Machinery movers, and the fitters who rearrange production halls, have to bring heavy machines through narrow aisles and set them down to the centimetre. Winches and forklifts pull from outside the load and need room that isn't there. These users need a low, battery-powered machinery skate with a turntable, steered by radio by one person walking alongside. The machine is jacked up and lowered onto the skate and onto two unpowered follower skates, which are packed to its height. The skate then tows and steers the whole load at a slow walk.

It works indoors on level, dry concrete among grit, swarf and oil. It must stop and hold if the radio link fails, and it is craned on and off trucks. This is a middle-priced product: buyers compare prices, but a breakdown under a machine costs them more.

The maker is a small builder of moving equipment with its own welding, sheet-metal and machining shops. Nearby suppliers offer castings, forgings, extrusions, mouldings, gears, heat treatment, coating and electronics.

| Need | Target or limit |
|---|---|
| Load carried on the turntable | 10 t |
| Load towed, that included | 20 t, level floor |
| Steering | turns on the spot under 10 t |
| Top speed | at least 8 m/min |
| Load height above floor | at most 185 mm |
| Length x width, ready to travel | at most 750 x 760 mm |
| Mass with transmitter | at most 170 kg |
| Supply and drive power | 48 V, 1,500 W |
| Towing time per charge | at least 3 h |
| Floor joints and debris passed | 5 mm |
| Radio range | at least 40 m |
| User's load stops | two slots 40 x 14 mm, 192 mm apart |
| Volume | 300 a year |

## Design

## What the load asks

Ten tonnes and the skate's own weight put 25 kN on each of four wheels. Towing 20 t at 2% rolling resistance takes 20,000 x 9.81 x 0.02 = 3.9 kN.

Turning on the spot is harder. With axles 152 mm apart and wheels 506 mm apart, the treads scrub sideways. At a friction of 0.6 that resists with 0.6 x 98 kN x 76 mm = 4.5 kN m. Each side must push 4.5 / 0.506 = 8.9 kN, or 600 N m at a 67.5 mm wheel radius. Scrub across the tread's width raises my estimate to 680 N m, and to 810 at a friction just above 0.7. Steering sizes the drives, not towing.

## Fitting it under 185 mm

| Choice | Taken | Alternative, and why it loses |
|---|---|---|
| Wheels | four, 135 x 90 | Two carrying the same load per millimetre are 180 wide: 868 mm overall, balanced on one axle |
| Motors | side by side, each 90 off centre | End to end, two 279 mm units need 558 between the inner walls instead of 326: 920 mm overall |
| Turntable bearing | needle bearing, 7 high with washers | A slewing ring about 30 high lifts the stud tops from 179 to 202 mm |
| Battery | hinged box in front | The gap between the motors is 76 mm; the pack's smallest side is 103 |

The height adds up from the floor: belly plate to 23, motor bay to 129, deck to 149, a 2 mm gap, a 20 mm disc and a 6 mm load pad to 177. The 104 mm motors have 1 mm above and below.

## One ratio for spinning and for speed

Peak motor torque is 5.4 N m. Reaching 810 N m a side at 85% efficiency needs a ratio of at least 177. At 8 m/min the wheels turn at 18.9 rpm, so a 4,750 rpm motor allows at most 251. An 84:1 planetary gearbox and a 15:36 final pair give 201.6.

Each side then has 411 N m rated and 925 peak. The gearbox sees 5.4 x 84 x 0.9 = 408 N m, against 420 allowed in jogs and 260 continuous. A loaded spin is therefore made in short jogs. The 0.9 is an estimate: above 0.925 the peak passes 420, so the gearbox's efficiency must still be checked.

Two equal 30-tooth gears carry the drive from the offset motor to a countershaft, whose pinion sits between both wheel gears of its side. The motor gear's tooth force is 408 / 0.045 / cos 20° = 9.6 kN. It runs in two ball bearings of its own, so the gearbox carries torque alone. If one wheel takes the whole peak, the overhung pinion loads the 32006 bearing with about 26 kN, and the transfer gear adds up to 5; it bears 44 static.

## Wheels that come out downwards

Each wheel runs on two 33007 taper bearings, 70 kN static each. Its fixed 35 mm axle screws into the inner wall and slides in the side wall, so the welded width need not be exact. The side wall takes 25 x 84 / 136 = 15.4 kN from each axle. In a turn, sideways friction of 17.5 kN at the floor raises one of them to 15.4 + 17.5 x 67.5 / 136 = 24 kN. Shims between the inner rings set 0.05 mm of end play.

A hood and a milled guard enclose the final gears. The guard's skids are 7 mm above the floor, below the gear tips at 12.

## A turntable that stays with the load

The disc has no drive: the skate turns beneath it. A 40 mm pin takes the pull. An acetal ring, 0.5 mm below the rim, catches the disc if a load is set down on its rim by mistake.

The machine must bear on the round, studded pad alone. On the whole disc it could stand 145 mm off centre, and beyond 76 the skate tips over an axle. The pad's rim is at 50. The rated pull of 12.2 kN, 179 mm above the floor, shifts the load on the wheels by another 12.2 x 179 / 98 = 22 mm, which makes 72. At peak torque, as when a follower skate jams, the drives pull 2 x 925 / 0.0675 = 27.4 kN; that shifts it by 50 mm, which makes 100, and the skate tips. On a flat floor the skate tips at 98 x 26 / 179 = 14 kN. With 5 mm under one axle the load leans another 5 / 152 x 179 = 6 mm, which leaves 98 x 20 / 179 = 11 kN. The driver must therefore keep the pull of both sides together below 11 kN. This limit is still to be set, and stops by the brakes are to be tested with the load on the pad's rim. With 5 mm under one axle, the disc's rim rises 5 / 152 x 95 = 3 mm beyond the pad's edge; the pad is 6 high, so the rim stays clear of the machine.

The pad presses inside the bearing's 160 mm bore. There a 12 mm disc would dish, and slope by about 0.22 mm across the bearing's 20 mm width; at 20 mm thick it slopes by 0.05, and the deck dishes the same way. I estimate 200 N/mm² in the disc and 400 beside the pin's hole, against a yield of about 1,100. Under 10 t, friction of 0.15 between pad and disc holds 14.7 kN, more than the rated pull, and glue and studs add to it.

## Materials and processes at 300 a year

No dedicated casting or stamping tools are needed for the structure.

| Pieces | Material | Process, and what it asks |
|---|---|---|
| Deck, walls | S355, side walls S690 | laser, welded; tenons locate inner walls, deck seats and side bores cut after welding |
| Hoods, tray, front panel, lid | S355, DC01 | laser and bend; 2 mm bend radii |
| Motor plates, gear cases | 6061-T6 | milled; the plate's two bearing seats in one set-up |
| Pinions, wheel gears | 16MnCr5 | hobbed, case-hardened; room for the hob to run out |
| Motor and transfer gears | 42CrMo4 | hobbed, induction-hardened |
| Axles, centre pin | 42CrMo4 | turned, ground seats |
| Gear guards | 42CrMo4 | milled from tempered bar |
| Wheel cores, treads | C45, polyurethane | turned with ten grooves; tread cast on |
| Turntable disc | 450 HB wear steel | laser and milled |
| Load pad | S355 | laser; glued and studded to the disc |

Bought: gearmotors with spring-applied brakes, bearings, seals, driver, battery, contactor, radio, castors, latches and plugs.

## Power and stopping across a moving gap

The box rests on two castors and hangs on two pins, so it follows the floor and carries none of the load. When the skate is craned, heels on its lugs stop it 10 degrees down.

One loom crosses the 30 mm gap in a slack bight. Its socket lies 38 mm back in a cup, which leaves the elbow plug 8 mm clear of the box. The driver hangs on aluminium rails that lead its heat into the deck. A stop button, radio stop relays and a holding relay form a chain of contacts; opening it cuts the drive and applies the brakes.

## Building and servicing

1. Weld, machine and coat the frame; fit the turntable.
2. Lift in the wheels and screw in their axles from outside.
3. Build each drive on the bench, lift it into the bay and push it outboard into mesh.
4. Fit driver, belly plate, guards and covers, then plug in and pin on the box.

To change a wheel, take off guard and keeper, swing the lifting ring up and unscrew the axle. The wheel drops out and the drives stay in.

## Verdict on the brief

| Target | Verdict |
|---|---|
| 10 t carried | Only the side wall is met by calculation, for a centred load on a clean, level floor: about 260 N/mm² at its net section in a turn, against 690; deck, inner walls, welds and axles still to be worked out, treads at 25 kN each to be tested |
| 20 t towed | Met: 2 x 411 / 0.0675 = 12.2 kN rated, 3.9 needed |
| Turn under 10 t | Only in jogs; to be tested, as is placing to the centimetre. I expect a stall above a friction of about 0.8 |
| 8 m/min | Met: 10, with the motor field weakened above 3,000 rpm |
| Load height | Met: 177, or 179.4 over the studs |
| 750 x 760 mm | Met: 651 x 688 over castors and lugs, rings hanging |
| 170 kg | To be weighed: budget 135, piece-by-piece estimate 151 |
| 48 V, 1,500 W | Met: two 750 W motors on a 48 V pack |
| 3 h towing | To be tested: 3.9 kN x 0.133 m/s = 520 W at the floor, about 770 W from the battery; 2,880 Wh / 770 = 3.7 h |
| 5 mm debris | Not met in a turn: with one wheel raised, another can carry up to 59 kN, and only the side wall is worked out for that. Clearance to be tested loaded: 7 mm less tread squeeze. Not met straight ahead either: on a rigid tread, lifting one axle over 5 mm takes 49 x 25.5 / 67.5 = 18.5 kN besides the tow, and the limit is 11. A smaller pad, which allows more pull, must be worked out, then the climb tested |
| 40 m radio range | Rated 50; to be tested beside a machine, as the aerial sits 82 mm above the floor |
| Load stops | Slots met: 40 x 14, 192 apart; the pad's studs stand 8.4 mm above the slots, and the stops' reach above that is to be checked |
| Loss of radio | Brakes apply; their holding torque is still to be specified, and the stop to be tested |
| Craned on and off trucks | Not shown: rings, lugs and their welds have to be worked out and proof-loaded |
| Grit, swarf and oil | Gears enclosed, wheel bearings sealed; the box's air slots need a filter, which isn't in the model yet |
| Price and breakdowns | Not costed; the life of gears and bearings is still to be calculated |

The main trade-off is a rigid frame without rocker or springs. On a hollow floor, or with debris under one wheel, two diagonal wheels could take everything. One bore of the side wall would then see 48 kN in a turn, about 460 N/mm² and past the yield of S355. The skate is for level floors only. The load must also bear within 76 mm of the centre along the skate, or it tips over an axle; the pad keeps it there up to a pull of 14 kN on a flat floor, or 11 with 5 mm under an axle, and not at peak torque. A guard skid that takes a whole wheel's load of 25 kN bends an estimated 0.9 mm of its 1.5 mm gap; that too needs a test. At 59 kN it would bend 0.9 x 59 / 25 = 2.1 mm and close the gap, so the guard must be made stiffer.

## Ten tonnes on two wheels

The side walls are therefore S690: 690 / 460 = 1.5 against yield with the load centred. The plate costs more.

With the load on the pad's rim toward one side, the wheels of that side carry 98 x 303 / 506 = 59 kN, and if one of them is raised, the other can take it all. The side wall then sees 460 x 59 / 50 = 540 N/mm² in a turn, which leaves 690 / 540 = 1.3.

A load on the rim of its pad puts 98 x 126 / 152 / 2 = 41 kN on a wheel, and a raised wheel can put 59 on one other. Welds, axles, bearings and treads have to be worked out for 59 kN a wheel. The model that follows doesn't have that yet, and it holds up the release.

design.py (build123d, millimetres) builds the pieces and their assembly, and ends with product, the parts list, where each made piece names the folder of its shop programs. Its other words: bodies: what moves as one, the first standing still; joins: how the copies of a body hold; joints: a tree, each at 0 in the pose drawn; stops: copies that meet at the end of a range; couples: gears, screws, belts and cables; rolls: how it runs on the floor; cables: drawn only; order: each copy with the way it comes from, and how far; show: about six seconds of the product at work; along: threaded on before the wire is fixed; beside: lies by the product; carries: the load of its use; yearly: how many are made in a year; spec: the ratings, loads, sizes and flows of such a product; drives: what moves each axis; tools: tool points with their payload. Part 1 of 4:

FILE: design.py
"""Radio-controlled machinery skate: carries 10 t on its turntable and tows 20 t."""
import math

from build123d import *

UP = (Align.CENTER, Align.CENTER, Align.MIN)
DOWN = (Align.CENTER, Align.CENTER, Align.MAX)
LEAD_IN = 0.5
EDGE_BREAK = 0.3  # cut edges: small pieces are tumbled, the frame's walls chamfered, and large sheets brushed in the flat
CLEAR = {3: 3.4, 5: 5.5, 6: 6.6, 8: 9, 10: 11}  # clearance holes, ISO 273 medium
PITCH = {3: 0.5, 5: 0.8, 6: 1, 8: 1.25, 10: 1.5}

# ---- Gear train: gearmotor, two equal transfer gears, countershaft, pinion, a gear on each wheel
MODULE, BACKLASH, PRESSURE_ANGLE, ROOT_R = 3, 0.1, 20, 1.1
WHEEL_TEETH, PINION_TEETH, TRANSFER_TEETH = 36, 15, 30
PINION_SHIFT = 0.5  # the wheel gears are shifted inward by as much, which lifts their teeth from the floor
CASE_DEPTH = 0.6  # pinions and wheel gears are carburised, 0.2 modules deep
GEARBOX_RATIO, EFFICIENCY = 84, 0.85  # a spin under 10 t takes 680 to 810 N m a side on dry concrete, 350 at the gearbox at most
MOTOR_NM, MOTOR_PEAK_NM, MOTOR_TOP_RPM = 2.4, 5.4, 4750  # above 3000 rpm the driver weakens the field
WHEEL_D, WHEEL_W, TREAD_EDGE = 135, 90, 2
AXLE_Z = WHEEL_D / 2
SHAFT_RISE = 8.5  # countershaft and motor above the axles
SHAFT_Z = AXLE_Z + SHAFT_RISE
AXLE_Y = math.sqrt((MODULE * (WHEEL_TEETH + PINION_TEETH) / 2) ** 2 - SHAFT_RISE**2)
MOTOR_Y = MODULE * TRANSFER_TEETH

# ---- Frame
WIDTH, LENGTH, PLATE = 620, 380, 10
WALL_TOP, WALL_FOOT = 137, 37
BELLY_Z, BELLY_T = 23, 2
SIDE_X, END_Y = WIDTH / 2 - PLATE, LENGTH / 2 - PLATE  # inner faces of the outer walls
END_WALL_W = WIDTH - PLATE  # half-open corners take the weld
INNER_X, INNER_T = 163, 12
BAY_X = INNER_X + INNER_T
TENON_H, TENON_Z, FIT_UP = 20, 44, 0.2  # tenons and notches hold the plates for welding
LEDGE_W, LEDGE_T = 10, 8
DECK_W, DECK_TOP, DECK_R, DECK_EDGE = 364, 149, 5, 3
DECK_T = 20  # its lower part is let in below the tops of the walls
DECK_Z = DECK_TOP - DECK_T
COVER_X0, COVER_X1, COVER_T = 183, 305, 1.5
COVER_SCREWS = (198, 292)
COVER_SCREW_Y = END_Y + PLATE / 2
BELLY_SCREWS = (-126, -22, 22, 126)
BELLY_SCREW_X = INNER_X + INNER_T / 2
EDGE_THREAD = 12  # depth of the threads in the plates' edges
RING_BAR, RING_L, RING_H, RING_R = 15, 132, 62, 28  # along the middle of the bar
RING_Y, RING_Z, RING_OUT = 85, 115, 16
LUG_R, LUG_SLOT, LUG_PITCH = 18, 16, 56
KEEPER_T, KEEPER_R, KEEPER_TIP_R, KEEPER_REACH, KEEPER_ANGLE = 6, 21, 10, 30, 15
KEEPER_PIN, KEEPER_PIN_L, KEEPER_PIN_THREAD = 6, 10, (5, 2.4, 9.5)  # ISO 7379 shoulder screw; its thread's diameter, start and end

# ---- Wheels
END_PLAY, SHIM_ROOM = 0.05, 0.5  # each pair of taper bearings is set by shims; bearings of normal tolerance ask for 0.35 to 1.4
SHIM_PACK, WHEEL_SHIM, SHAFT_SHIM = SHIM_ROOM + END_PLAY, (45, 35), (35, 25)  # DIN 988: outside, bore
WHEEL_BEARING = (35, 62, 21, 17, 21, 40.5, 59)  # ISO 355 size 33007: bore, outside, width, widths of outer and inner ring, the inner ring's small face, the raceway's mouth
CORE_D, CORE_BORE, CORE_PRESS = 120, 56, 0.03  # N7 seats: the outer rings turn under the load
CORE_HOLE, CORE_HOLE_DEPTH, CORE_HOLE_CIRCLE, CORE_HOLES = 19, 82, 89, range(30, 360, 60)  # they lighten the core from behind the gear
CORE_X, CORE_SEATS = SIDE_X - 2 - WHEEL_W, (28, 30)  # depth of the inboard and the outboard seat
RIB_W, RIB_H, RIB_PITCH, RIBS = 3, 2.5, 8, 10  # the tread fills these grooves in the core, which take its side thrust
RIB_PLACES = [WHEEL_W / 2 + (k - (RIBS - 1) / 2) * RIB_PITCH for k in range(RIBS)]
SPACER_D, SPACER_BORE, SPACER_LAND, SPACER_LAND_L, SHIM_CUP, SHIM_PLAY = 42, 35.2, 55, 12, 49, 0.3
INNER_SPACER_L = CORE_X + CORE_SEATS[0] - WHEEL_BEARING[2] - BAY_X
SPACER_NOSE, SPACER_NOSE_L, SPACER_FLANGE_T = WHEEL_BEARING[5], 4, 2  # DIN 5418: the noses leave room for the cages
OUTER_SPACER_L, SHIM_CUP_DEPTH = SPACER_FLANGE_T + SPACER_NOSE_L, SHIM_ROOM + SPACER_FLANGE_T
MIDDLE_SPACER_L = WHEEL_W - sum(CORE_SEATS) - SHIM_ROOM - OUTER_SPACER_L
AXLE_D, AXLE_PLAY, AXLE_L = WHEEL_BEARING[0], 0.02, 148.5  # g6 in the inner rings
AXLE_HEAD, AXLE_HEAD_PLAY, AXLE_HEAD_L = 42, 0.05, 23  # the head slides in the side wall, so the width of the welded bay doesn't count
AXLE_THREAD, AXLE_PITCH, AXLE_THREAD_L, AXLE_RELIEF = 33, 1.5, 11.5, (30.6, 3)  # ISO 261 fine, in the inner wall
AXLE_KEY, AXLE_KEY_DEPTH, AXLE_SCREW_DEPTH = 17, 10, 31  # socket for an ISO 2936 key, and the keeper's thread behind it
AXLE_X = CORE_X + WHEEL_W - CORE_SEATS[1] + END_PLAY + WHEEL_BEARING[2] + AXLE_HEAD_L  # its outer end
SEAL_W, GEAR_SEAL, GEAR_SEAL_DEPTH = 7, 55, 8  # shaft seals to DIN 3760
GEAR_W, GEAR_BORE, GEAR_SPIGOT, GEAR_SPIGOT_PLAY = 24, 50, 4, 0.12
GEAR_NECK, GEAR_NECK_L = 90, 6  # guard and hood close round it, between teeth and tread
GEAR_L = GEAR_W + GEAR_NECK_L
GEAR_X = CORE_X - GEAR_L
GEAR_CIRCLE, GEAR_SCREWS, GEAR_PINS = 76, (60, 120, 240, 300), (0, 180)
GEAR_COUNTERBORE, GEAR_COUNTERBORE_H, CORE_THREAD = 14, 9, 17
SPRING_PIN_D, SPRING_PIN_L, CORE_PIN_DEPTH = 8, 30, 14

# ---- Housing of the final gears: a guard below the axles, a hood above them
GUARD_GAP = 1.5  # to all that turns
GUARD_L, GUARD_T, GUARD_SILL = 274, CORE_X - GUARD_GAP - INNER_X, GEAR_NECK_L - 2 * GUARD_GAP
GUARD_Z, GUARD_FOOT, GUARD_LIP = 7, 17, BELLY_Z - BELLY_T  # above the floor: its skids, its underside, the top of its lip
SKID_W, SKID_ANGLE, SKID_R, GUARD_R = 62, 60, 12, 4
GEAR_ROOM = MODULE * (WHEEL_TEETH / 2 + 1 - PINION_SHIFT) + GUARD_GAP
PINION_ROOM = MODULE * (PINION_TEETH / 2 + 1 + PINION_SHIFT) + GUARD_GAP
KEEL_GAP, KEEL_NOTCH, BELLY_GAP = 0.2, 76, 0.5
HOOD_T, HOOD_GAP, HOOD_PLAY = 2, 2, 0.5  # to gears and cores; to guard, ledge and cover
HOOD_X = CORE_X - HOOD_GAP

# ---- Drive units, built on the bench and bolted to the inner walls
MOTOR_X, MOTOR_PLATE_T = 112, 15
CASE_X = MOTOR_X + MOTOR_PLATE_T
CASE_T, CASE_POCKET, CASE_POCKET_H, WELD_ROOM = INNER_X - CASE_X, 98, 29, 5
BOSS_D, BOSS_L, BOSS_PLAY = 68, 11.5, 0.04  # the pinion passes through the boss's bore in the wall
UNIT_H, UNIT_REACH, UNIT_R = 104, 162, 8
MOUNT_SCREWS = [(y, s * 42) for y in (-41, 152) for s in (-1, 1)]
CASE_SCREW, CASE_THREAD = (153, 0), 17
DOWEL_D, DOWEL_L, DOWEL_PLAY, PLATE_DOWELS, WALL_DOWEL = 6, 20, 0.02, ((34, -44), (153, 21)), (153, -21)
SHAFT_BEARING, TAIL_BEARING = (30, 55, 17, 13, 17, 35.5, 52), (25, 62, 18.25, 15, 17, 35.4, 54.8)  # ISO 355 sizes 32006 and 30305
TAIL_SEAT_DEPTH, TAIL_SHOULDER_BORE = 11.5, 55  # DIN 5418
TAIL_SETBACK = TAIL_BEARING[2] - TAIL_BEARING[4]  # of the inner ring's small face, from the back of the outer ring
SEAT_PRESS, SEAT_SHOULDER, SHIELD_T = 0.03, 3, 0.3  # N7; the height of a shoulder behind an outer ring
SPLINE_TEETH, SPLINE_MODULE, SPLINE_SHIFT, SPLINE_PLAY = 22, 1.25, 0.8, 0.04  # JIS D 2001 involute spline 30 x 22 x 1.25, a sliding fit
SPLINE_SHAFT, SPLINE_HUB, SPLINE_L, SPLINE_NECK = (27, 29.75), (27.5, 30.1), 24, 26.8  # least and greatest diameters; the hob runs out over the neck
TRANSFER_W, TRANSFER_HUBS = 26, ((35, 5 + TAIL_SETBACK), (35, 4))  # diameter and length, inboard and outboard; DIN 5418: clear of the cages
INNER_BEARING_X = MOTOR_X + TAIL_SEAT_DEPTH  # backs of the outer rings
TRANSFER_X = INNER_BEARING_X - TAIL_SETBACK + SHIM_ROOM + TRANSFER_HUBS[0][1]
OUTER_BEARING_X = TRANSFER_X + TRANSFER_W + TRANSFER_HUBS[1][1]
END_WASHER, END_WASHER_X = (34, 11, 6), INNER_BEARING_X - END_PLAY - TAIL_BEARING[2] - SHIELD_T
SHAFT_X, SHAFT_THREAD = 106, 21  # the shaft ends short of the end washer, which bears on the inner ring
TAIL_L = INNER_BEARING_X + SHIM_ROOM + 1 - SHAFT_X  # along the countershaft: where its spline, its journal, its shoulder and its teeth begin
JOURNAL_AT = OUTER_BEARING_X - SHAFT_X
SHOULDER_AT, SHOULDER_D = JOURNAL_AT + SHAFT_BEARING[2] + SHIELD_T, 37
PINION_AT = GEAR_X - SHAFT_X
FLANGE, FLANGE_T, FLANGE_CIRCLE, PILOT_D, PILOT_L = 104, 12, 120, 80, 3
HUB_BEARING, STUB_BEARING = (40, 68, 9), (35, 62, 14)  # ISO 15 sizes 16008 and 6007: they take the motor gear's tooth force, 9.5 kN at most
RING_FLOAT, RING_SHOULDER, HUB_PRESS, STUB_PLAY, STUB_RELIEF = 0.2, 3, 0.015, 0.02, (54, 1)
HUB_X, STUB_X = MOTOR_X + PILOT_L + RING_FLOAT, TRANSFER_X + TRANSFER_W - STUB_BEARING[2]  # inboard faces of those bearings
GEARBOX_L, GEARBOX_SHAFT, MOTOR_L, BRAKE_D, BRAKE_L = 90, 35, 85, 70, 53
GEARMOTOR_L = GEARBOX_L + MOTOR_L + BRAKE_L
CARRIER_D, CARRIER_T, CARRIER_DEPTH, CARRIER_PLAY = 44, 6, 30, 0.1  # the last planet carrier, shut in behind the gearbox's own bearings
MOTOR_GLANDS, GLAND_OUT, GLAND_ANGLE = ((35, 16), (18, 12)), 43, 225  # from the tail, diameter: power, sensors and brake

# ---- Driver and plugs in the frame
FOOT_T = 4  # feet of the bought units
DRIVER, DRIVER_HOLES, DRIVER_BODY_L = (150, 68, 34), (136, 50), 122
DRIVER_SCREWS, DRIVER_THREAD = [(i * DRIVER_HOLES[0] / 2, j * DRIVER_HOLES[1] / 2) for i in (-1, 1) for j in (-1, 1)], 12.5
DRIVER_HOOD, DRIVER_GLANDS, GLAND_L = (29, 16, 28), ((84, 10), (73, 21), (84, 21)), 6  # x, depth: minus, plus, control
RAIL = (15, DRIVER[1], 10)
DRIVER_Z = DECK_Z - RAIL[2]
MOTOR_PLUG, SENSOR_PLUG, LOOM_PLUG = (23, 27, 55, (15, 15), 23), (12, 16, 40, (10, 10), 22), (26, 36, 56, (20, 18), 40)  # nose, head, height, spout, reach
MOTOR_PLUG_AT, SENSOR_PLUG_AT, PLUG_NOSE = (17, 0), (45, 20), 10  # for the left motor
PLUG_WALL, PLUG_BARB, PLUG_PLAY = 1.2, 0.5, 0.1  # the sprung nose of a plug that snaps in
LOOM_AT, LOOM_ANGLE, LOOM_SOCKET = (133, 80), -45, (38, 4, 30, 22)  # flange, its height, thread, depth
CUP_D, CUP_BORE, CUP_DEPTH, CUP_FLOOR = 48, 42, 38, 3  # the socket lies this far back in the front wall, so its plug stays clear of the box
LOOM_LEADS = ((2, 3.7, 7), (2, -3.7, 7), (-3.8, 0, 5))  # place in the bundle, diameter: minus, plus, control

# ---- Turntable
TABLE_D, TABLE_TOP, DISC_T, TABLE_ANGLE = 290, 177, 20, -11
LOAD_PAD_D, LOAD_PAD_T = 100, 6  # the machine bears on this alone, well between the axles
DISC_Z = TABLE_TOP - LOAD_PAD_T - DISC_T
SLOT_L, SLOT_W, SLOT_R, SLOT_X, CENTRE_HOLE = 40, 14, 3, 96, 25
SLOT_DEPTH = 8  # the floor keeps grit off the bearing below
STUD_HEAD, STUD_H, STUD_PITCH = 7, 2.4, 14
STUD_D, STUD_L, STUD_CLEAR, STUD_DEPTH = 4, 12, 4.4, 7.5  # ISO 8746
STUDS = [(i * STUD_PITCH, j * STUD_PITCH) for i in range(-3, 4) for j in range(-3, 4) if 2 <= i * i + j * j <= 10]  # between the pin's hole and the pad's rim
THRUST_BORE, THRUST_D, THRUST_CAGE, THRUST_WASHER = 160, 200, 5, 1  # AXK 160200 with AS washers
SEAT_PLAY, DECK_RECESS = 0.4, 3
THRUST_Z = DECK_TOP - DECK_RECESS
DISC_RECESS = THRUST_Z + THRUST_CAGE + 2 * THRUST_WASHER - DISC_Z
SLIDE_BORE, SLIDE_D, SLIDE_T = 264, 284, 5  # the rim lands on this ring when the load stands outside the bearing
SLIDE_GAP = 0.5  # twice what the deck dishes under 10 t
TRACK_BORE, TRACK_H = 258, 0.5  # the rim is faced with the bearing's seat
SLIDE_Z = DISC_Z + TRACK_H - SLIDE_GAP - SLIDE_T
DUST_RING_BORE, DUST_RING_CORD, DUST_GROOVE_W, DUST_GROOVE_H = 210, 6, 6, 2.2  # squeezed 30%
CLAMP_HOLE, DECK_HOLES, DISC_HOLES = 8.5, ((-36, 0), (36, 0)), [(s * 1.5 * STUD_PITCH, s * 1.5 * STUD_PITCH) for s in (-1, 1)]  # hold the plates for milling
PIN_D, PIN_PLAY, PIN_PRESS, PIN_SPIGOT, BUSH_D = 40, 0.35, 0.07, 13, 44  # the play lets the table tilt onto its slide ring
CLIP_T, CLIP_GROOVE_D, CLIP_GROOVE_W, CLIP_LIFT, PIN_TAIL = 1.75, 37.5, 1.85, 2, 4  # DIN 471
CLIP_DROP = DISC_Z - DECK_Z + CLIP_LIFT + CLIP_GROOVE_W

# ---- Battery box; its own origin is the middle of the tray's rear bottom edge
BOX_GAP, BOX_Z = 30, 28
BOX_Y = -LENGTH / 2 - BOX_GAP
BOX_W, BOX_H, BOX_L = 576, 109, 227
TRAY_T, SHEET, BEND_R = 2, 1.5, 2
WELL_L, SHELF_Z, BACK_H = 160, 32, 105.5
SHELF_TOP = SHELF_Z + TRAY_T
HANDLE_NOTCH, HANDLE_NOTCH_Z = 6, (30, 92)
LID_FLAT, LID_KNEE, LID_HEM = 193, 71, 54
LID_SLOPE = math.atan2(BOX_H - LID_KNEE, BOX_L - LID_FLAT)
LID_NOTCH_W, LID_NOTCH_TOP_W, LID_NOTCH_RISE = 270, 240, 11
LID_GAP = 0.5
FRONT_Y = -BOX_L + SHEET + LID_GAP  # outer face of the front panel
RECESS, RECESS_W, SEAM = 15, 224, 1
PANEL_Y = FRONT_Y + RECESS
APRON_W, APRON_Z, FRONT_H, PANEL_FOOT, PANEL_H = 460, 24, 68, 12, 83
END_X = BOX_W / 2 - 16  # outer face of an end wall
PANEL_Z, LAMP_X, DISPLAY_X, BUTTON_X = 50, 89, -19, 54
LAMP_STEM, BUTTON_D, DISPLAY_CUT, DISPLAY_BEZEL = 10, 19, (56, 24), (60, 28)
FAN_Y, FAN_Z, FAN_S, FAN_T, FAN_PITCH = -191, 61, 40, 10, 32
GRILLE_RADII, GRILLE_SLOT, GRILLE_SPOKE = (10.5, 14.5, 18.5), 2, 2
STOP_AT, CHARGE_AT, AERIAL_AT = (-178, 86), (-176, 52), (-204, 54)  # on the far end wall
STOP_D, CHARGE_D, AERIAL_D = 16, 20, 10
INLET_L, INLET_W, INLET_PITCH, INLETS, INLET_AT = 30, 4, 10, 12, (48, -186)
LABEL_L, LABEL_W, LABEL_T, LABEL_X, LABEL_Y = 114, 70, 0.5, 229, -34
PIVOT_Z, PIVOT_D, PIVOT_HOLE, PIVOT_LUG_R, PIVOT_LUG_T, PIVOT_LUG_FOOT = 85, 10, 10.4, 10, 6, 30
PIVOT_X, PIVOT_STEP = 253.5, 7  # the chassis lug lies between two lugs of the box
BOX_DROP, HEEL = 10, (12, 20)  # degrees that the box may hang; the heel's face below the pin
HANDLE_X, HANDLE_H, HANDLE_R, HANDLE_LEAN, PIVOT_L, CLIP_HOLE, CLIP_FROM_END = 281, 34, 15, 15, 47, 2.5, 8
HINGE_L, HINGE_LEAF, HINGE_T, HINGE_KNUCKLE, HINGE_LINK = 480, 20, 1, 5, 30
HINGE_Y, HINGE_Z = 3, BOX_H - SHEET - HINGE_KNUCKLE / 2
HINGE_RIVETS, HINGE_RIVET_Z, RIVET_HOLE = (-210, -70, 70, 210), 93, 3.1
LATCH_X, LATCH_Z = 197, 46.5  # the lever's pivot
LATCH_L, LATCH_W, LATCH_T, LATCH_REACH, LATCH_WIRE, LATCH_COIL = 58, 28, 1, 15, 2.5, 5
LATCH_PIVOT_H, LATCH_BAIL_H, LATCH_NOSE, LATCH_THROW, LATCH_PIN = 9, 7, 5.5, 6, 3
LATCH_BASE_L, LATCH_HOLES = 22, (-8, -18)
CATCH_Z = LATCH_Z + LATCH_REACH - LATCH_WIRE
CATCH_W, CATCH_L, CATCH_HOOK, CATCH_HOLE_X, CATCH_PITCH = 22, 10, 12, 6, 14
CASTOR_X, CASTOR_Y, CASTOR_PLATE, CASTOR_HOLES = 262, -203, (47, 38), (36, 27)
CASTOR_D, CASTOR_W, CASTOR_TRAIL, CASTOR_HUB, CASTOR_T, CASTOR_RACE, CASTOR_RACE_H, CASTOR_AXLE = 40, 18, 18, 20, 2, 30, 7, 5
CASTOR_H = BOX_Z + SHELF_Z

# ---- Electrics in the box
BATTERY, BATTERY_PLAY = (510, 152, 103), 1.5  # 156 cells of size 21700 in seven rows, their board above them
BATTERY_AT = (SHEET - END_X + BATTERY_PLAY + BATTERY[0] / 2, TRAY_T + BATTERY_PLAY + BATTERY[1] / 2 - WELL_L)
BATTERY_FRONT = BATTERY_AT[1] - BATTERY[1] / 2
BATTERY_SOCKET, BATTERY_FEED, CHARGE_INLET = (43, 84), (-220, 84), (-240, 54)  # x, z, all above the shelf
FLAT_PLUG, FLAT_NOSE, FLAT_POLES = (48, 37, 16), (15, 32, 11), 16  # each half of the battery's connector: length, width, thickness
GRIP, GRIP_PITCH, GRIP_STRAP = (110, 60, 20), 320, (25, 2)
PARTITION_X, PARTITION_H = BATTERY_AT[0] + BATTERY[0] / 2 + BATTERY_PLAY, 70
PAD, PAD_PITCH = (100, 25, 3.5), 470  # the lid squeezes them 29%
CABLE_HOLE, CABLE_AT = 20, (257, 22)
CONTACTOR_AT, CONTACTOR_HOLES, CONTACTOR_H, CONTACTOR_POSTS, COIL_SOCKET = (208, -180), 48, 52, 22, 12
FUSE_AT, FUSE_HOLES, FUSE_H, FUSE_POSTS = (140, -182), 48, 24, 26
RECEIVER, RECEIVER_AT, RECEIVER_HOLES, RECEIVER_SOCKETS = (60, 24, 42), (-54, -176), 72, 28
POST_L = 6
BOARD, BOARD_AT, BOARD_HOLES, STANDOFF_L = (110, 50, 1.6), (-180, -190), (102, 42), 8
BOARD_Z = SHELF_Z + STANDOFF_L
BOARD_PLUGS = {"J1": (-40, 19), "J8": (-26, 19), "J3": (-10, 19), "J4": (9, 19), "J5": (32, 19),
               "J9": (-22, -19), "J2": (-11, -19), "J7": (0, -19), "J6": (18, -19), "J10": (35.75, -19)}
CLINCH_HOLE, STANDOFF_D = 6.4, 4.2
CASTOR_SCREWS = [(s * CASTOR_X + i * CASTOR_HOLES[0] / 2, CASTOR_Y + j * CASTOR_HOLES[1] / 2) for s in (1, -1) for i in (-1, 1) for j in (-1, 1)]
UNIT_SCREWS = [(x + i * holes / 2, y) for (x, y), holes in ((CONTACTOR_AT, CONTACTOR_HOLES), (FUSE_AT, FUSE_HOLES), (RECEIVER_AT, RECEIVER_HOLES)) for i in (-1, 1)]
BOARD_SCREWS = [(BOARD_AT[0] + i * BOARD_HOLES[0] / 2, BOARD_AT[1] + j * BOARD_HOLES[1] / 2) for i in (-1, 1) for j in (-1, 1)]

# ---- Transmitter; its own origin is on the floor under its middle
TX_AT, TX_ANGLE = (420, -322), 16
TX_FOOT, TX_CASE, TX_BAND, TX_FACE = (132, 102, 20), (194, 104, 50), (204, 114, 77), 75
TX_SKIRT_Z, TX_RIM = 59, 5
TX_GUARD, TX_GUARD_R, TX_GRIP, TX_WALL = (250, 118), 40, 17, 6
TX_GRIP_Z, TX_GRIP_H, TX_TILT = 124, 18, 12
TX_DIP_X, TX_SHOULDER_X, TX_WINDOW_X, TX_DIP_Z = 36, 66, 76, (87, 104)
TX_STICKS = ((-62, -10), (62, -10))
TX_ROW_Y, TX_KNOBS, TX_TOGGLES, TX_DIAL = 40, (-72, -50), (-28, 28, 50), 72
TX_BUTTONS, TX_LAMPS, TX_SCREWS = ((-29, -37), (29, -37)), ((-28, 15), (28, 15)), ((-15, 18), (15, 18), (-15, -39), (15, -39))
TX_SCREEN, TX_SCREEN_Y = (30, 37), -10.5
TX_BRACKET_X, TX_BRACKET_Z, TX_BRACKET = 52, 63, (34, 14)


def polar(radius, degrees):
    return radius * math.cos(math.radians(degrees)), radius * math.sin(math.radians(degrees))


def toothed(teeth, module, shift, play, root, tip):
    """Involute teeth, one of them on +x, thinner by their play; root and tip are radii."""
    pitch, angle = module * teeth / 2, math.radians(PRESSURE_ANGLE)
    base, thickness = pitch * math.cos(angle), module * (math.pi / 2 + 2 * shift * math.tan(angle)) - play
    involute = lambda r: math.sqrt((r / base) ** 2 - 1) - math.acos(base / r)
    half = lambda r: math.degrees(thickness / (2 * pitch) + involute(pitch) - involute(r))
    start = max(base, root)
    foot = half(start) + math.degrees(min(start - root, ROOT_R) / root)
    radii = [start + (tip - start) * f for f in (0, 0.1, 0.3, 0.6, 1)]
    with BuildLine(mode=Mode.PRIVATE) as tooth:
        for side in (-1, 1):
            Spline([polar(r, side * half(r)) for r in radii])
            if base > root:
                TangentArc(polar(base, side * half(base)), polar(root, side * foot), tangent=polar(-1, side * half(base)))
        CenterArc((0, 0), tip, -half(tip), 2 * half(tip))
        CenterArc((0, 0), root, foot, 360 / teeth - 2 * foot)
    return Face(Wire([edge.rotate(Axis.Z, 360 * k / teeth) for k in range(teeth) for edge in tooth.edges()]))


def gear_outline(teeth, shift=0):
    return toothed(teeth, MODULE, shift, BACKLASH, MODULE * (teeth / 2 + shift - 1.25), MODULE * (teeth / 2 + shift + 1))


def spline_outline(hub=False):
    """The spline of a shaft, with a gap on +x, or the hole for it in a hub."""
    least, greatest = SPLINE_HUB if hub else SPLINE_SHAFT
    return toothed(SPLINE_TEETH, SPLINE_MODULE, SPLINE_SHIFT, 0 if hub else SPLINE_PLAY, least / 2, greatest / 2).rotate(Axis.Z, 180 / SPLINE_TEETH)


def rims(part, radius):
    """The round edges of that radius."""
    return part.edges().filter_by(GeomType.CIRCLE).filter_by(lambda e: abs(e.radius - radius) < 0.001)


def cut_edges(sheet, thickness):
    """Where the two faces of a sheet meet its outline and its slots; round holes are covered by what sits in them."""
    normals = {}
    for face in sheet.faces():
        for edge in face.edges():
            normals.setdefault(edge, []).append(face.normal_at(edge @ 0.5))
    return [edge for edge, both in normals.items() if not edge.is_closed and abs(edge.length - thickness) > 0.01 and abs(both[0].dot(both[-1])) < 0.9]


def tapped(diameter, depth, pitch=None):
    """A blind thread along -z: the thread at its major diameter, and the drilled hole three pitches on."""
    pitch = pitch or PITCH[diameter]
    core, drilled = (diameter - pitch) / 2, depth + 3 * pitch
    with BuildPart(mode=Mode.PRIVATE) as hole:
        with BuildSketch(Plane.XZ):
            Polygon((0, 0), (0, -drilled - 0.6 * core), (core, -drilled), (core, -depth), (diameter / 2, -depth), (diameter / 2, 0), align=None)
        revolve(axis=Axis.Z)
    return hole.part


def reamed(diameter, depth):
    """A blind dowel hole along -z: reamed to its depth, and drilled a little further."""
    core, drilled = diameter / 2 - 0.1, depth + 2
    with BuildPart(mode=Mode.PRIVATE) as hole:
        with BuildSketch(Plane.XZ):
            Polygon((0, 0), (0, -drilled - 0.36 * core), (core, -drilled), (core, -depth), (diameter / 2, -depth), (diameter / 2, 0), align=None)
        revolve(axis=Axis.Z)
    return hole.part


def mirrored(half):
    return [(-x, y) for x, y in half] + half[::-1]


def bent_section(inside, outside, turns):
    """The section of a bent sheet from the corners of its two faces; turns says at each bend whether the first face is the inner one."""
    thick = math.dist(inside[0], outside[0])
    with BuildSketch(mode=Mode.PRIVATE) as section:
        with BuildLine():
            Polyline(*inside, *outside[::-1], close=True)
        make_face()
        for one, other, inner in zip(inside[1:-1], outside[1:-1], turns):
            for corner, radius in ((one, BEND_R + thick * (not inner)), (other, BEND_R + thick * inner)):
                fillet(section.vertices().sort_by_distance((*corner, 0))[0], radius)
    return section.sketch


# ================= Frame: upright plates lie in XY, heights along y from the axle line
def make_side_wall():
    with BuildPart() as wall:
        with BuildSketch():
            with Locations((0, (WALL_TOP + WALL_FOOT) / 2 - AXLE_Z)):
                Rectangle(2 * END_Y, WALL_TOP - WALL_FOOT)
            with Locations((-AXLE_Y, 0), (AXLE_Y, 0)):
                Circle(AXLE_HEAD / 2, mode=Mode.SUBTRACT)
            with Locations(*KEEPER_SCREWS):
                Circle(KEEPER_PIN_THREAD[0] / 2, mode=Mode.SUBTRACT)
        extrude(amount=PLATE)
        chamfer(rims(wall, AXLE_HEAD / 2).group_by(Axis.Z)[-1], LEAD_IN)
    return wall.part


KEEPER_SCREWS = [(s * (AXLE_Y - polar(KEEPER_REACH, KEEPER_ANGLE)[0]), polar(KEEPER_REACH, KEEPER_ANGLE)[1]) for s in (-1, 1)]


def end_wall(sockets):
    top, foot, belly, deck = WALL_TOP - AXLE_Z, WALL_FOOT - AXLE_Z, BELLY_Z - AXLE_Z, DECK_Z - AXLE_Z
    with BuildPart() as wall:
        with BuildSketch():
            notch = [(DECK_W / 2 + FIT_UP, deck), (DECK_W / 2 + FIT_UP, top)]
            half = [(END_WALL_W / 2, top), (END_WALL_W / 2, foot), (BAY_X + foot - belly, foot), (BAY_X, belly)]  # the middle reaches down to the belly plate
            Polygon(*mirrored(notch + half), align=None)
            with Locations((0, TENON_Z - AXLE_Z)), GridLocations(INNER_X + BAY_X, 0, 2, 1):  # the tenons are plug-welded and dressed flush
                Rectangle(INNER_T + 2 * FIT_UP, TENON_H + 2 * FIT_UP, mode=Mode.SUBTRACT)
            for x, z in sockets:
                with Locations((x, z - AXLE_Z)):
                    Circle(CUP_D / 2 + FIT_UP, mode=Mode.SUBTRACT)
        extrude(amount=PLATE)
        with Locations(*[Location((s * x, top, PLATE / 2), (-90, 0, 0)) for x in COVER_SCREWS for s in (-1, 1)]):
            add(tapped(5, EDGE_THREAD), mode=Mode.SUBTRACT)
    return wall.part


def make_front_wall():
    return end_wall([LOOM_AT])


def make_rear_wall():
    return end_wall([])


def make_socket_cup():
    """Welded into the front wall, its mouth flush at z = 0."""
    with BuildPart() as cup:
        Cylinder(CUP_D / 2, CUP_DEPTH + CUP_FLOOR, align=DOWN)
        CounterBoreHole(LOOM_SOCKET[2] / 2 + FIT_UP, CUP_BORE / 2, CUP_DEPTH)
        chamfer(rims(cup, CUP_BORE / 2).sort_by(Axis.Z)[-1], LEAD_IN)
    return cup.part


def make_inner_wall():
    """The drive unit seats on the underside; the axles are screwed in from above, and a round keel under each backs the gear guard."""
    with BuildPart() as wall:
        with BuildSketch():
            with Locations((0, (BELLY_Z + DECK_Z) / 2 - AXLE_Z)):
                Rectangle(2 * END_Y, DECK_Z - BELLY_Z)
            with Locations((0, TENON_Z - AXLE_Z)):
                Rectangle(LENGTH, TENON_H)
            with Locations((-AXLE_Y, 0), (AXLE_Y, 0)):
                Circle(GEAR_ROOM - KEEL_GAP)
                Circle(AXLE_THREAD / 2, mode=Mode.SUBTRACT)
            with Locations((0, SHAFT_RISE)):
                Circle(BOSS_D / 2, mode=Mode.SUBTRACT)
                with Locations(*MOUNT_SCREWS):
                    Circle(8 / 2, mode=Mode.SUBTRACT)  # M8
                with Locations(WALL_DOWEL):
                    Circle((DOWEL_D + DOWEL_PLAY) / 2, mode=Mode.SUBTRACT)
        extrude(amount=INNER_T)
        chamfer(rims(wall, AXLE_THREAD / 2).group_by(Axis.Z)[-1] + rims(wall, BOSS_D / 2).group_by(Axis.Z)[0], LEAD_IN)
        with Locations(*[Location((y, BELLY_Z - AXLE_Z, INNER_T / 2), (90, 0, 0)) for y in BELLY_SCREWS]):
            add(tapped(6, EDGE_THREAD), mode=Mode.SUBTRACT)
    return wall.part


def make_ledge():
    """Holds up the inner edge of a wheel cover; it is welded from below."""
    with BuildPart() as ledge:
        Box(LEDGE_W, 2 * END_Y, LEDGE_T)
    return ledge.part


def ring_seat(bore, outside):
    with BuildSketch(mode=Mode.PRIVATE) as seat:
        Circle((outside + SEAT_PLAY) / 2)
        Circle((bore - SEAT_PLAY) / 2, mode=Mode.SUBTRACT)
    return seat.sketch


def make_deck():
    with BuildPart() as deck:
        with BuildSketch():
            RectangleRounded(DECK_W, LENGTH, DECK_R)
        extrude(amount=DECK_T)
        fillet(deck.edges().group_by(Axis.Z)[-1], DECK_EDGE)
        with BuildSketch(Plane.XY.offset(DECK_T)):  # seat of the thrust bearing
            add(ring_seat(THRUST_BORE, THRUST_D))
        extrude(amount=-DECK_RECESS, mode=Mode.SUBTRACT)
        with BuildSketch(Plane.XY.offset(DECK_T)):  # seat of the slide ring
            add(ring_seat(SLIDE_BORE, SLIDE_D))
        extrude(amount=SLIDE_Z - DECK_TOP, mode=Mode.SUBTRACT)
        with BuildSketch(Plane.XY.offset(DECK_T)):  # groove of the dust ring
            Circle((DUST_RING_BORE + DUST_RING_CORD + DUST_GROOVE_W) / 2)
            Circle((DUST_RING_BORE + DUST_RING_CORD - DUST_GROOVE_W) / 2, mode=Mode.SUBTRACT)
        extrude(amount=-DUST_GROOVE_H, mode=Mode.SUBTRACT)
        Hole(BUSH_D / 2)
        chamfer(rims(deck, BUSH_D / 2).sort_by(Axis.Z)[-1], LEAD_IN)
        with Locations(*DECK_HOLES):
            Hole(CLAMP_HOLE / 2)
        with Locations(*[Location((*at, 0), (180, 0, 0)) for at in DRIVER_SCREWS]):
            add(tapped(5, DRIVER_THREAD), mode=Mode.SUBTRACT)
    return deck.part


def make_ring_lug():
    with BuildPart() as lug:
        with BuildSketch():
            SlotCenterToCenter(2 * RING_OUT, 2 * LUG_R)
            SlotCenterToCenter(2 * RING_OUT, LUG_SLOT, mode=Mode.SUBTRACT)
            split(bisect_by=Plane.YZ)
        extrude(amount=PLATE)
    return lug.part


def make_ring():
    """An oblong link, butt-welded in the middle of the bar that it hangs by."""
    with BuildPart() as ring:
        with BuildLine() as path:
            FilletPolyline((0, 0), (RING_L / 2, 0), (RING_L / 2, -RING_H), (-RING_L / 2, -RING_H), (-RING_L / 2, 0), (-0.1, 0), radius=RING_R)  # as bent, before the weld
        with BuildSketch(Plane.YZ):
            Circle(RING_BAR / 2)
        sweep(path=path.line)
    return ring.part


def make_pivot_lug():
    """When the skate is lifted, its heel lands flat on the wall opposite and holds the box up."""
    with BuildPart() as lug:
        with BuildSketch():
            with BuildLine():
                eye = CenterArc((BOX_GAP / 2, 0), PIVOT_LUG_R, 0, 90)
                heel = [Vector(BOX_GAP / 2, 0) + Vector(BOX_GAP / 2, -below).rotate(Axis.Z, -BOX_DROP) for below in HEEL]
                Polyline(eye @ 1, (0, PIVOT_LUG_FOOT / 2), (0, -PIVOT_LUG_FOOT / 2), heel[1], heel[0], eye @ 0)
            make_face()
            with Locations((BOX_GAP / 2, 0)):
                Circle(PIVOT_HOLE / 2, mode=Mode.SUBTRACT)
        extrude(amount=PIVOT_LUG_T)
    return lug.part


def make_pivot_pin():
    """The pin runs along -z from its handle, which stands along +y."""
    with BuildPart() as pin:
        with BuildLine(Plane.YZ) as path:
            FilletPolyline((0, -PIVOT_L), (0, 0), (HANDLE_H, 0), radius=HANDLE_R)
        with BuildSketch(Plane.XY.offset(-PIVOT_L)):
            Circle(PIVOT_D / 2)
        sweep(path=path.line)
        chamfer(pin.faces().filter_by(GeomType.PLANE).edges(), 2 * LEAD_IN)
        with Locations(Location((0, 0, CLIP_FROM_END - PIVOT_L), (90, 0, 0))):
            Cylinder(CLIP_HOLE / 2, 2 * PIVOT_D, mode=Mode.SUBTRACT)
    return pin.part


def make_wheel_cover(brushed=True):
    middle = (COVER_X0 + COVER_X1) / 2
    with BuildPart() as cover:
        with BuildSketch():
            RectangleRounded(COVER_X1 - COVER_X0, LENGTH, 3)
            with Locations(*[(x - middle, s * COVER_SCREW_Y) for x in COVER_SCREWS for s in (-1, 1)]):
                Circle(CLEAR[5] / 2, mode=Mode.SUBTRACT)
        extrude(amount=COVER_T)
        if brushed:
            chamfer(cut_edges(cover.part, COVER_T), EDGE_BREAK)
    return cover.part


def make_belly_plate(brushed=True):
    with BuildPart() as plate:
        with BuildSketch():
            RectangleRounded(2 * (BAY_X - BELLY_GAP), LENGTH, 5)
            with GridLocations(2 * BAY_X, 2 * AXLE_Y, 2, 2):
                RectangleRounded(2 * (INNER_T + 1), KEEL_NOTCH, 1, mode=Mode.SUBTRACT)
            with Locations(*[(s * BELLY_SCREW_X, y) for y in BELLY_SCREWS for s in (-1, 1)]):
                Circle(CLEAR[6] / 2, mode=Mode.SUBTRACT)
        extrude(amount=BELLY_T)
        if brushed:
            chamfer(cut_edges(plate.part, BELLY_T), EDGE_BREAK)
    return plate.part


def guard_corners():
    """The underside of the guard from its end to the middle: it dips to a skid under the axle."""
    foot, skid = GUARD_FOOT - AXLE_Z, GUARD_Z - AXLE_Z
    flare = SKID_W / 2 + (foot - skid) / math.tan(math.radians(SKID_ANGLE))
    return [(GUARD_L / 2, foot), (AXLE_Y + flare, foot), (AXLE_Y + SKID_W / 2, skid), (AXLE_Y - SKID_W / 2, skid), (AXLE_Y - flare, foot)]


def guard_outline():
    with BuildSketch(mode=Mode.PRIVATE) as outline:
        Polygon(*mirrored([(GUARD_L / 2, 0), *guard_corners()])[::-1], align=None)
        for (x, y), radius in zip(guard_corners(), (GUARD_R, SKID_R, GUARD_R, GUARD_R, SKID_R)):
            fillet([outline.vertices().sort_by_distance((s * x, y, 0))[0] for s in (-1, 1)], radius)
    return outline.sketch


def make_gear_guard():
    """The lower half of the final gears' housing, lying as the inner wall does. What a skid runs over is borne by
    the keel above its lip and by its heel on the wall's face: a whole wheel's load bends it 0.9. A sill closes it toward the treads."""
    axles = [(-AXLE_Y, 0), (AXLE_Y, 0)]
    with BuildPart() as guard:
        extrude(guard_outline(), amount=GUARD_T, dir=(0, 0, 1))
        with Locations((0, GUARD_LIP - AXLE_Z)):
            Box(GUARD_L, AXLE_Z, INNER_T, align=(Align.CENTER, Align.MIN, Align.MIN), mode=Mode.SUBTRACT)
        with Locations(*axles):
            Cylinder(GEAR_ROOM, GUARD_T - GUARD_SILL, align=UP, mode=Mode.SUBTRACT)
            Hole(GEAR_NECK / 2 + GUARD_GAP)
        with Locations((0, SHAFT_RISE)):
            Cylinder(PINION_ROOM, GUARD_T - GUARD_SILL, align=UP, mode=Mode.SUBTRACT)
        with Locations(*[Location((y, GUARD_LIP - AXLE_Z, INNER_T / 2), (-90, 0, 0)) for y in BELLY_SCREWS]):
            Cylinder(CLEAR[6] / 2, GUARD_LIP - GUARD_FOOT, align=DOWN, mode=Mode.SUBTRACT)
    return guard.part


HOOD_OUTSIDE, HOOD_INSIDE = ([(BAY_X, t - GUARD_L / 2), (HOOD_X - t, t - GUARD_L / 2), (HOOD_X - t, GUARD_L / 2 - t), (BAY_X, GUARD_L / 2 - t)] for t in (0, HOOD_T))


def make_gear_hood():
    """Keeps what the treads throw up out of the gears; the wheels drop out of its notches."""
    with BuildPart() as hood:
        with BuildSketch(Plane.XY.offset(AXLE_Z + HOOD_PLAY)):
            add(bent_section(HOOD_INSIDE, HOOD_OUTSIDE, (True, True)))
        extrude(amount=WALL_TOP - AXLE_Z - 2 * HOOD_PLAY, dir=(0, 0, 1))
        with Locations(*[Location((HOOD_X, y, AXLE_Z), (0, 90, 0)) for y in (-AXLE_Y, AXLE_Y)]):
            Hole(GEAR_NECK / 2 + HOOD_GAP)
        with Locations((DECK_W / 2 + LEDGE_W + HOOD_PLAY, 0, DECK_Z - WELD_ROOM)):  # clear of deck, ledge and their welds
            Box(DECK_W, LENGTH, DECK_T, align=(Align.MAX, Align.CENTER, Align.MIN), mode=Mode.SUBTRACT)
    return hood.part


def make_driver_rail():
    """Holds the driver clear of the centre pin, and leads its heat into the deck."""
    with BuildPart() as rail:
        Box(*RAIL)
        with GridLocations(0, DRIVER_HOLES[1], 1, 2):
            Hole(CLEAR[5] / 2)
    return rail.part


# ================= Wheels and gears: axis along z, which points outboard
def make_keeper():
    """Screwed to the end of the axle, it locks it; its tip slides on a shoulder screw in the side wall."""
    with BuildPart() as keeper:
        with BuildSketch():
            with BuildLine():
                turn = math.degrees(math.acos((KEEPER_R - KEEPER_TIP_R) / KEEPER_REACH))
                heel = CenterArc((0, 0), KEEPER_R, turn, 360 - 2 * turn)
                tip = CenterArc((KEEPER_REACH, 0), KEEPER_TIP_R, -turn, 2 * turn)
                Line(heel @ 1, tip @ 0)
                Line(tip @ 1, heel @ 0)
            make_face()
            with Locations((KEEPER_REACH, 0)):
                Circle(CLEAR[KEEPER_PIN] / 2, mode=Mode.SUBTRACT)
        extrude(amount=KEEPER_T)
        with Locations((0, 0, KEEPER_T)):
            CounterSinkHole(CLEAR[8] / 2, 2.24 * 8 / 2, counter_sink_angle=90)  # ISO 10642 M8
    return keeper.part


def make_axle():
    """Goes in from outside and is screwed into the inner wall; its head clamps inner rings, shims and spacers against that wall."""
    relief, relief_l = AXLE_RELIEF
    with BuildPart() as axle:
        Cylinder((AXLE_HEAD - AXLE_HEAD_PLAY) / 2, AXLE_HEAD_L, align=DOWN)
        chamfer(axle.edges().filter_by(GeomType.CIRCLE), 2 * LEAD_IN)
        Cylinder((AXLE_D - AXLE_PLAY) / 2, AXLE_L - AXLE_THREAD_L - relief_l, align=DOWN)
        chamfer(axle.edges().group_by(Axis.Z)[0], LEAD_IN)
        Cylinder(relief / 2, AXLE_L, align=DOWN)
        with Locations((0, 0, -AXLE_L)):
            Cylinder(AXLE_THREAD / 2, AXLE_THREAD_L, align=UP)
        chamfer(axle.edges().group_by(Axis.Z)[0], AXLE_PITCH)
        add(socket(AXLE_KEY, 0, AXLE_KEY_DEPTH), mode=Mode.SUBTRACT)
        Cylinder(AXLE_KEY / 2, AXLE_KEY_DEPTH + 2, align=DOWN, mode=Mode.SUBTRACT)
        with Locations((0, 0, -AXLE_KEY_DEPTH - 2)):  # the drill's point
            Cone(0, AXLE_KEY / 2, 0.3 * AXLE_KEY, align=DOWN, mode=Mode.SUBTRACT)
        add(tapped(8, AXLE_SCREW_DEPTH), mode=Mode.SUBTRACT)
    return axle.part


def wheel_rim():
    """The core's outside, on which the tread is cast."""
    with BuildPart(mode=Mode.PRIVATE) as rim:
        Cylinder(CORE_D / 2, WHEEL_W, align=UP)
        with BuildSketch(Plane.XZ), Locations(*[(CORE_D / 2, z) for z in RIB_PLACES]):
            Rectangle(2 * RIB_H, RIB_W)
        revolve(axis=Axis.Z, mode=Mode.SUBTRACT)
    return rim.part


def make_wheel_core():
    seat = WHEEL_BEARING[1] - CORE_PRESS
    with BuildPart() as core:
        add(wheel_rim())  # knurled, blasted and primed for the tread
        Hole(CORE_BORE / 2)
        Cylinder(seat / 2, CORE_SEATS[0], align=UP, mode=Mode.SUBTRACT)
        with Locations((0, 0, WHEEL_W)):
            Cylinder(seat / 2, CORE_SEATS[1], align=DOWN, mode=Mode.SUBTRACT)
        mouths = rims(core, seat / 2).sort_by(Axis.Z)
        chamfer([mouths[0], mouths[-1]], LEAD_IN)
        with Locations(*[Location((*polar(GEAR_CIRCLE / 2, a), 0), (180, 0, 0)) for a in GEAR_SCREWS]):
            add(tapped(8, CORE_THREAD), mode=Mode.SUBTRACT)
        with Locations(*[polar(GEAR_CIRCLE / 2, a) for a in GEAR_PINS]):
            Cylinder(SPRING_PIN_D / 2, CORE_PIN_DEPTH, align=UP, mode=Mode.SUBTRACT)
        with Locations(*[polar(CORE_HOLE_CIRCLE / 2, a) for a in CORE_HOLES]):
            Cylinder(CORE_HOLE / 2, CORE_HOLE_DEPTH, align=UP, mode=Mode.SUBTRACT)
            with Locations((0, 0, CORE_HOLE_DEPTH)):  # the drill's point
                Cone(CORE_HOLE / 2, 0, 0.18 * CORE_HOLE, align=UP, mode=Mode.SUBTRACT)
    return core.part


def make_tread():
    """Cast polyurethane, bonded to the primed core; its ribs lock it sideways."""
    with BuildPart() as tread:
        Cylinder(WHEEL_D / 2, WHEEL_W, align=UP)
        chamfer(tread.edges().filter_by(GeomType.CIRCLE), TREAD_EDGE)
        add(wheel_rim(), mode=Mode.SUBTRACT)
    return tread.part


def make_wheel_gear():
    with BuildPart() as gear:
        with BuildSketch(Plane.XY.offset(-GEAR_L)):
            add(gear_outline(WHEEL_TEETH, -PINION_SHIFT))
        extrude(amount=GEAR_W, dir=(0, 0, 1))
        Cylinder(GEAR_NECK / 2, GEAR_NECK_L, align=DOWN)
        Cylinder((WHEEL_BEARING[1] - GEAR_SPIGOT_PLAY) / 2, GEAR_SPIGOT, align=UP)
        chamfer(gear.edges().group_by(Axis.Z)[-1], LEAD_IN)
        Hole(GEAR_BORE / 2)
        with Locations((0, 0, -GEAR_L)):
            Cylinder(GEAR_SEAL / 2, GEAR_SEAL_DEPTH, align=UP, mode=Mode.SUBTRACT)
        chamfer(rims(gear, GEAR_SEAL / 2).sort_by(Axis.Z)[0], LEAD_IN)
        with Locations(*[Location((*polar(GEAR_CIRCLE / 2, a), -GEAR_L), (180, 0, 0)) for a in GEAR_SCREWS]):
            CounterBoreHole(CLEAR[8] / 2, GEAR_COUNTERBORE / 2, GEAR_COUNTERBORE_H)
        with Locations(*[polar(GEAR_CIRCLE / 2, a) for a in GEAR_PINS]):
            Hole(SPRING_PIN_D / 2)
    return gear.part


FLANGE_SCREWS = [polar(FLANGE_CIRCLE / 2, 45 + 90 * k) for k in range(4)]

def unit_outline():
    """Motor plate and gear case, with the origin on the countershaft."""
    with BuildSketch(mode=Mode.PRIVATE) as outline:
        with Locations((-UNIT_H / 2, 0)):
            RectangleRounded(UNIT_H / 2 + UNIT_REACH, UNIT_H, UNIT_R, align=(Align.MIN, Align.CENTER))
        with Locations(*MOUNT_SCREWS):
            Circle(CLEAR[8] / 2, mode=Mode.SUBTRACT)
    return outline.sketch


def make_motor_plate():
    """The gearbox seats on the underside, and its pilot shuts the hub bearing in; the gear case lies on top."""
    hub_seat, tail_seat = HUB_BEARING[1], TAIL_BEARING[1] - SEAT_PRESS
    with BuildPart() as plate:
        with BuildSketch():
            add(unit_outline())
            Circle(TAIL_SHOULDER_BORE / 2, mode=Mode.SUBTRACT)
            with Locations((MOTOR_Y, 0)):
                Circle(hub_seat / 2 - SEAT_SHOULDER, mode=Mode.SUBTRACT)
                with Locations(*FLANGE_SCREWS):
                    Circle(8 / 2, mode=Mode.SUBTRACT)  # M8
            with Locations(CASE_SCREW):
                Circle(CLEAR[8] / 2, mode=Mode.SUBTRACT)
            with Locations(*PLATE_DOWELS):
                Circle((DOWEL_D + DOWEL_PLAY) / 2, mode=Mode.SUBTRACT)
        extrude(amount=MOTOR_PLATE_T)
        Cylinder(tail_seat / 2, TAIL_SEAT_DEPTH, align=UP, mode=Mode.SUBTRACT)
        with Locations((MOTOR_Y, 0)):
            Cylinder(PILOT_D / 2, HUB_X - MOTOR_X, align=UP, mode=Mode.SUBTRACT)
            Cylinder(hub_seat / 2, HUB_X - MOTOR_X + HUB_BEARING[2], align=UP, mode=Mode.SUBTRACT)  # H7
        chamfer([rims(plate, d / 2).sort_by(Axis.Z)[0] for d in (PILOT_D, hub_seat, tail_seat)], LEAD_IN)
    return plate.part


def make_gear_case():
    """Shuts the transfer gears in with their grease. Its boss holds the countershaft's outer bearing and pilots the unit
    in the inner wall; its stub carries the motor gear's outer bearing."""
    top, stub = CASE_T + BOSS_L, STUB_BEARING[0] - STUB_PLAY
    with BuildPart() as case:
        extrude(unit_outline(), amount=CASE_T)
        Cylinder((BOSS_D - BOSS_PLAY) / 2, top, align=UP)
        with BuildSketch(Plane.YZ):  # clear of the weld under the deck
            Polygon((UNIT_H / 2 - WELD_ROOM, CASE_T), (UNIT_H / 2, CASE_T - WELD_ROOM), (UNIT_H / 2, CASE_T), align=None)
        extrude(amount=UNIT_REACH, both=True, mode=Mode.SUBTRACT)
        with Locations((0, 0), (MOTOR_Y, 0)):
            Cylinder(CASE_POCKET / 2, CASE_POCKET_H, align=UP, mode=Mode.SUBTRACT)
        with Locations((MOTOR_Y, 0, STUB_X - CASE_X)):
            Cylinder(stub / 2, CASE_X + CASE_POCKET_H - STUB_X, align=UP)  # g6
            with Locations((0, 0, STUB_BEARING[2] + RING_FLOAT)):
                Cylinder(STUB_BEARING[0] / 2 + RING_SHOULDER, 1, align=UP)
        with Locations((0, 0, top)):
            CounterBoreHole(SHAFT_BEARING[1] / 2 - SEAT_SHOULDER, (SHAFT_BEARING[1] - SEAT_PRESS) / 2, CASE_X + top - OUTER_BEARING_X)
        chamfer(case.edges().group_by(Axis.Z)[-1] + rims(case, stub / 2).group_by(Axis.Z)[0], LEAD_IN)
        with Locations(Location((*CASE_SCREW, 0), (180, 0, 0))):
            add(tapped(8, CASE_THREAD), mode=Mode.SUBTRACT)
        with Locations(*[Location((*at, 0), (180, 0, 0)) for at in PLATE_DOWELS], Location((*WALL_DOWEL, CASE_T))):
            add(reamed(DOWEL_D, DOWEL_L / 2), mode=Mode.SUBTRACT)
    return case.part


def make_transfer_gear():
    """Slides onto the countershaft's spline; its hubs space the inner rings, and the end screw clamps it between them."""
    (inboard_d, inboard_l), (outboard_d, outboard_l) = TRANSFER_HUBS
    with BuildPart() as gear:
        extrude(gear_outline(TRANSFER_TEETH), amount=TRANSFER_W, dir=(0, 0, 1))
        Cylinder(inboard_d / 2, inboard_l, align=DOWN)
        Cylinder(outboard_d / 2, TRANSFER_W + outboard_l, align=UP)
        Hole(SPLINE_HUB[0] / 2)
        chamfer(rims(gear, SPLINE_HUB[0] / 2), 2 * LEAD_IN)
        extrude(spline_outline(hub=True), amount=2 * TRANSFER_W, both=True, mode=Mode.SUBTRACT)
    return gear.part


def make_motor_gear():
    """Runs in a ball bearing on its hub and another inside its rim, so the gearbox, which plugs into its spline, carries torque alone."""
    hub, seat, (relief, relief_h) = HUB_BEARING[0] + HUB_PRESS, STUB_BEARING[1] - SEAT_PRESS, STUB_RELIEF
    with BuildPart() as gear:
        extrude(gear_outline(TRANSFER_TEETH), amount=TRANSFER_W, dir=(0, 0, 1))
        Cylinder(HUB_BEARING[0] / 2 + RING_SHOULDER, TRANSFER_X - HUB_X - HUB_BEARING[2], align=DOWN)
        Cylinder(hub / 2, TRANSFER_X - HUB_X, align=DOWN)  # m5
        with Locations((0, 0, TRANSFER_W)):
            CounterBoreHole(SPLINE_HUB[0] / 2, seat / 2, STUB_BEARING[2])
            Cylinder(relief / 2, STUB_BEARING[2] + relief_h, align=DOWN, mode=Mode.SUBTRACT)
        chamfer([rims(gear, hub / 2).sort_by(Axis.Z)[0], rims(gear, seat / 2).sort_by(Axis.Z)[-1]], LEAD_IN)
        chamfer(rims(gear, SPLINE_HUB[0] / 2).sort_by(Axis.Z)[0], 2 * LEAD_IN)
        extrude(spline_outline(hub=True), amount=TRANSFER_W, both=True, mode=Mode.SUBTRACT)
    return gear.part


def make_pinion_shaft():
    with BuildPart() as shaft:
        with Locations((0, 0, SHOULDER_AT)):
            Cylinder(SHAFT_BEARING[0] / 2, SHOULDER_AT - JOURNAL_AT, align=DOWN)  # k5
            chamfer(shaft.edges().group_by(Axis.Z)[0], LEAD_IN)
            Cylinder(SHOULDER_D / 2, PINION_AT - SHOULDER_AT, align=UP)
        Cylinder(TAIL_BEARING[0] / 2, TAIL_L, align=UP)  # h6: the inner ring comes off for shimming
        chamfer(shaft.edges().group_by(Axis.Z)[0], 2 * LEAD_IN)
        with BuildSketch(Plane.XY.offset(TAIL_L)):
            add(spline_outline())
        extrude(amount=SPLINE_L, dir=(0, 0, 1))
        with Locations((0, 0, TAIL_L + SPLINE_L)):
            Cylinder(SPLINE_NECK / 2, JOURNAL_AT - TAIL_L - SPLINE_L, align=UP)
        with BuildSketch(Plane.XY.offset(PINION_AT)):
            add(gear_outline(PINION_TEETH, PINION_SHIFT))
        extrude(amount=GEAR_W, dir=(0, 0, 1))
        add(tapped(10, SHAFT_THREAD), rotation=(180, 0, 0), mode=Mode.SUBTRACT)
    return shaft.part


def sleeve(outside, bore, length, lead_in=0):
    with BuildPart() as ring:
        Cylinder(outside / 2, length, align=UP)
        Hole(bore / 2)
        if lead_in:
            chamfer(ring.edges().filter_by(GeomType.CIRCLE), lead_in)
    return ring.part


def make_inner_spacer():
    return sleeve(SPACER_D, SPACER_BORE, INNER_SPACER_L, LEAD_IN)


def make_middle_spacer():
    """Until the axle is in, its land keeps it on the axis of the core, and the cup at its outboard end holds the shims and the outer spacer."""
    with BuildPart() as spacer:
        Cylinder(SPACER_NOSE / 2, MIDDLE_SPACER_L)
        Cylinder(SPACER_LAND / 2, SPACER_LAND_L)
        Cylinder(SHIM_CUP / 2, MIDDLE_SPACER_L / 2 + SHIM_CUP_DEPTH, align=UP)
        with Locations((0, 0, MIDDLE_SPACER_L / 2 + SHIM_CUP_DEPTH)):
            CounterBoreHole(SPACER_BORE / 2, (WHEEL_SHIM[0] + SHIM_PLAY) / 2, SHIM_CUP_DEPTH)
        chamfer(rims(spacer, SPACER_BORE / 2), LEAD_IN)
    return spacer.part


def make_outer_spacer():
    """Its flange lies on the shims, its nose on the small face of the outboard inner ring."""
    with BuildPart() as spacer:
        Cylinder(WHEEL_SHIM[0] / 2, SPACER_FLANGE_T, align=UP)
        chamfer(spacer.edges().group_by(Axis.Z)[0], LEAD_IN)
        Cylinder(SPACER_NOSE / 2, OUTER_SPACER_L, align=UP)
        Hole(SPACER_BORE / 2)
        chamfer(rims(spacer, SPACER_BORE / 2), LEAD_IN)
    return spacer.part


def make_end_washer():
    return sleeve(*END_WASHER)


# ================= Turntable
def table_outline():
    with BuildSketch(mode=Mode.PRIVATE) as outline:
        Circle(TABLE_D / 2)
        Circle(CENTRE_HOLE / 2, mode=Mode.SUBTRACT)
    return outline.sketch


def stop_slots():
    """For removable load stops."""
    with BuildSketch(mode=Mode.PRIVATE) as slots:
        with Locations((-SLOT_X, 0), (SLOT_X, 0)):
            RectangleRounded(SLOT_W, SLOT_L, SLOT_R)
    return slots.sketch


def make_turntable():
    with BuildPart() as disc:
        extrude(table_outline(), amount=DISC_T)
        extrude(ring_seat(THRUST_BORE, THRUST_D), amount=DISC_RECESS, mode=Mode.SUBTRACT)
        with BuildSketch():  # track of the slide ring
            Circle(TABLE_D / 2)
            Circle(TRACK_BORE / 2, mode=Mode.SUBTRACT)
        extrude(amount=TRACK_H, mode=Mode.SUBTRACT)
        with BuildSketch(Plane.XY.offset(DISC_T)):
            add(stop_slots())
        extrude(amount=-SLOT_DEPTH, mode=Mode.SUBTRACT)
        chamfer(rims(disc, CENTRE_HOLE / 2).sort_by(Axis.Z)[0], LEAD_IN)
        with Locations(*DISC_HOLES):  # under the load pad
            Hole(CLAMP_HOLE / 2)
        with Locations(*[(x, y, DISC_T) for x, y in STUDS]):
            Hole(STUD_D / 2, STUD_DEPTH)
    return disc.part


def make_load_pad():
    """The studs are solid pins, driven through it into the disc."""
    with BuildPart() as pad:
        with BuildSketch():
            Circle(LOAD_PAD_D / 2)
            with Locations(*STUDS):
                Circle(STUD_CLEAR / 2, mode=Mode.SUBTRACT)
        extrude(amount=LOAD_PAD_T)
    return pad.part


def make_slide_ring():
    return sleeve(SLIDE_D, SLIDE_BORE, SLIDE_T)
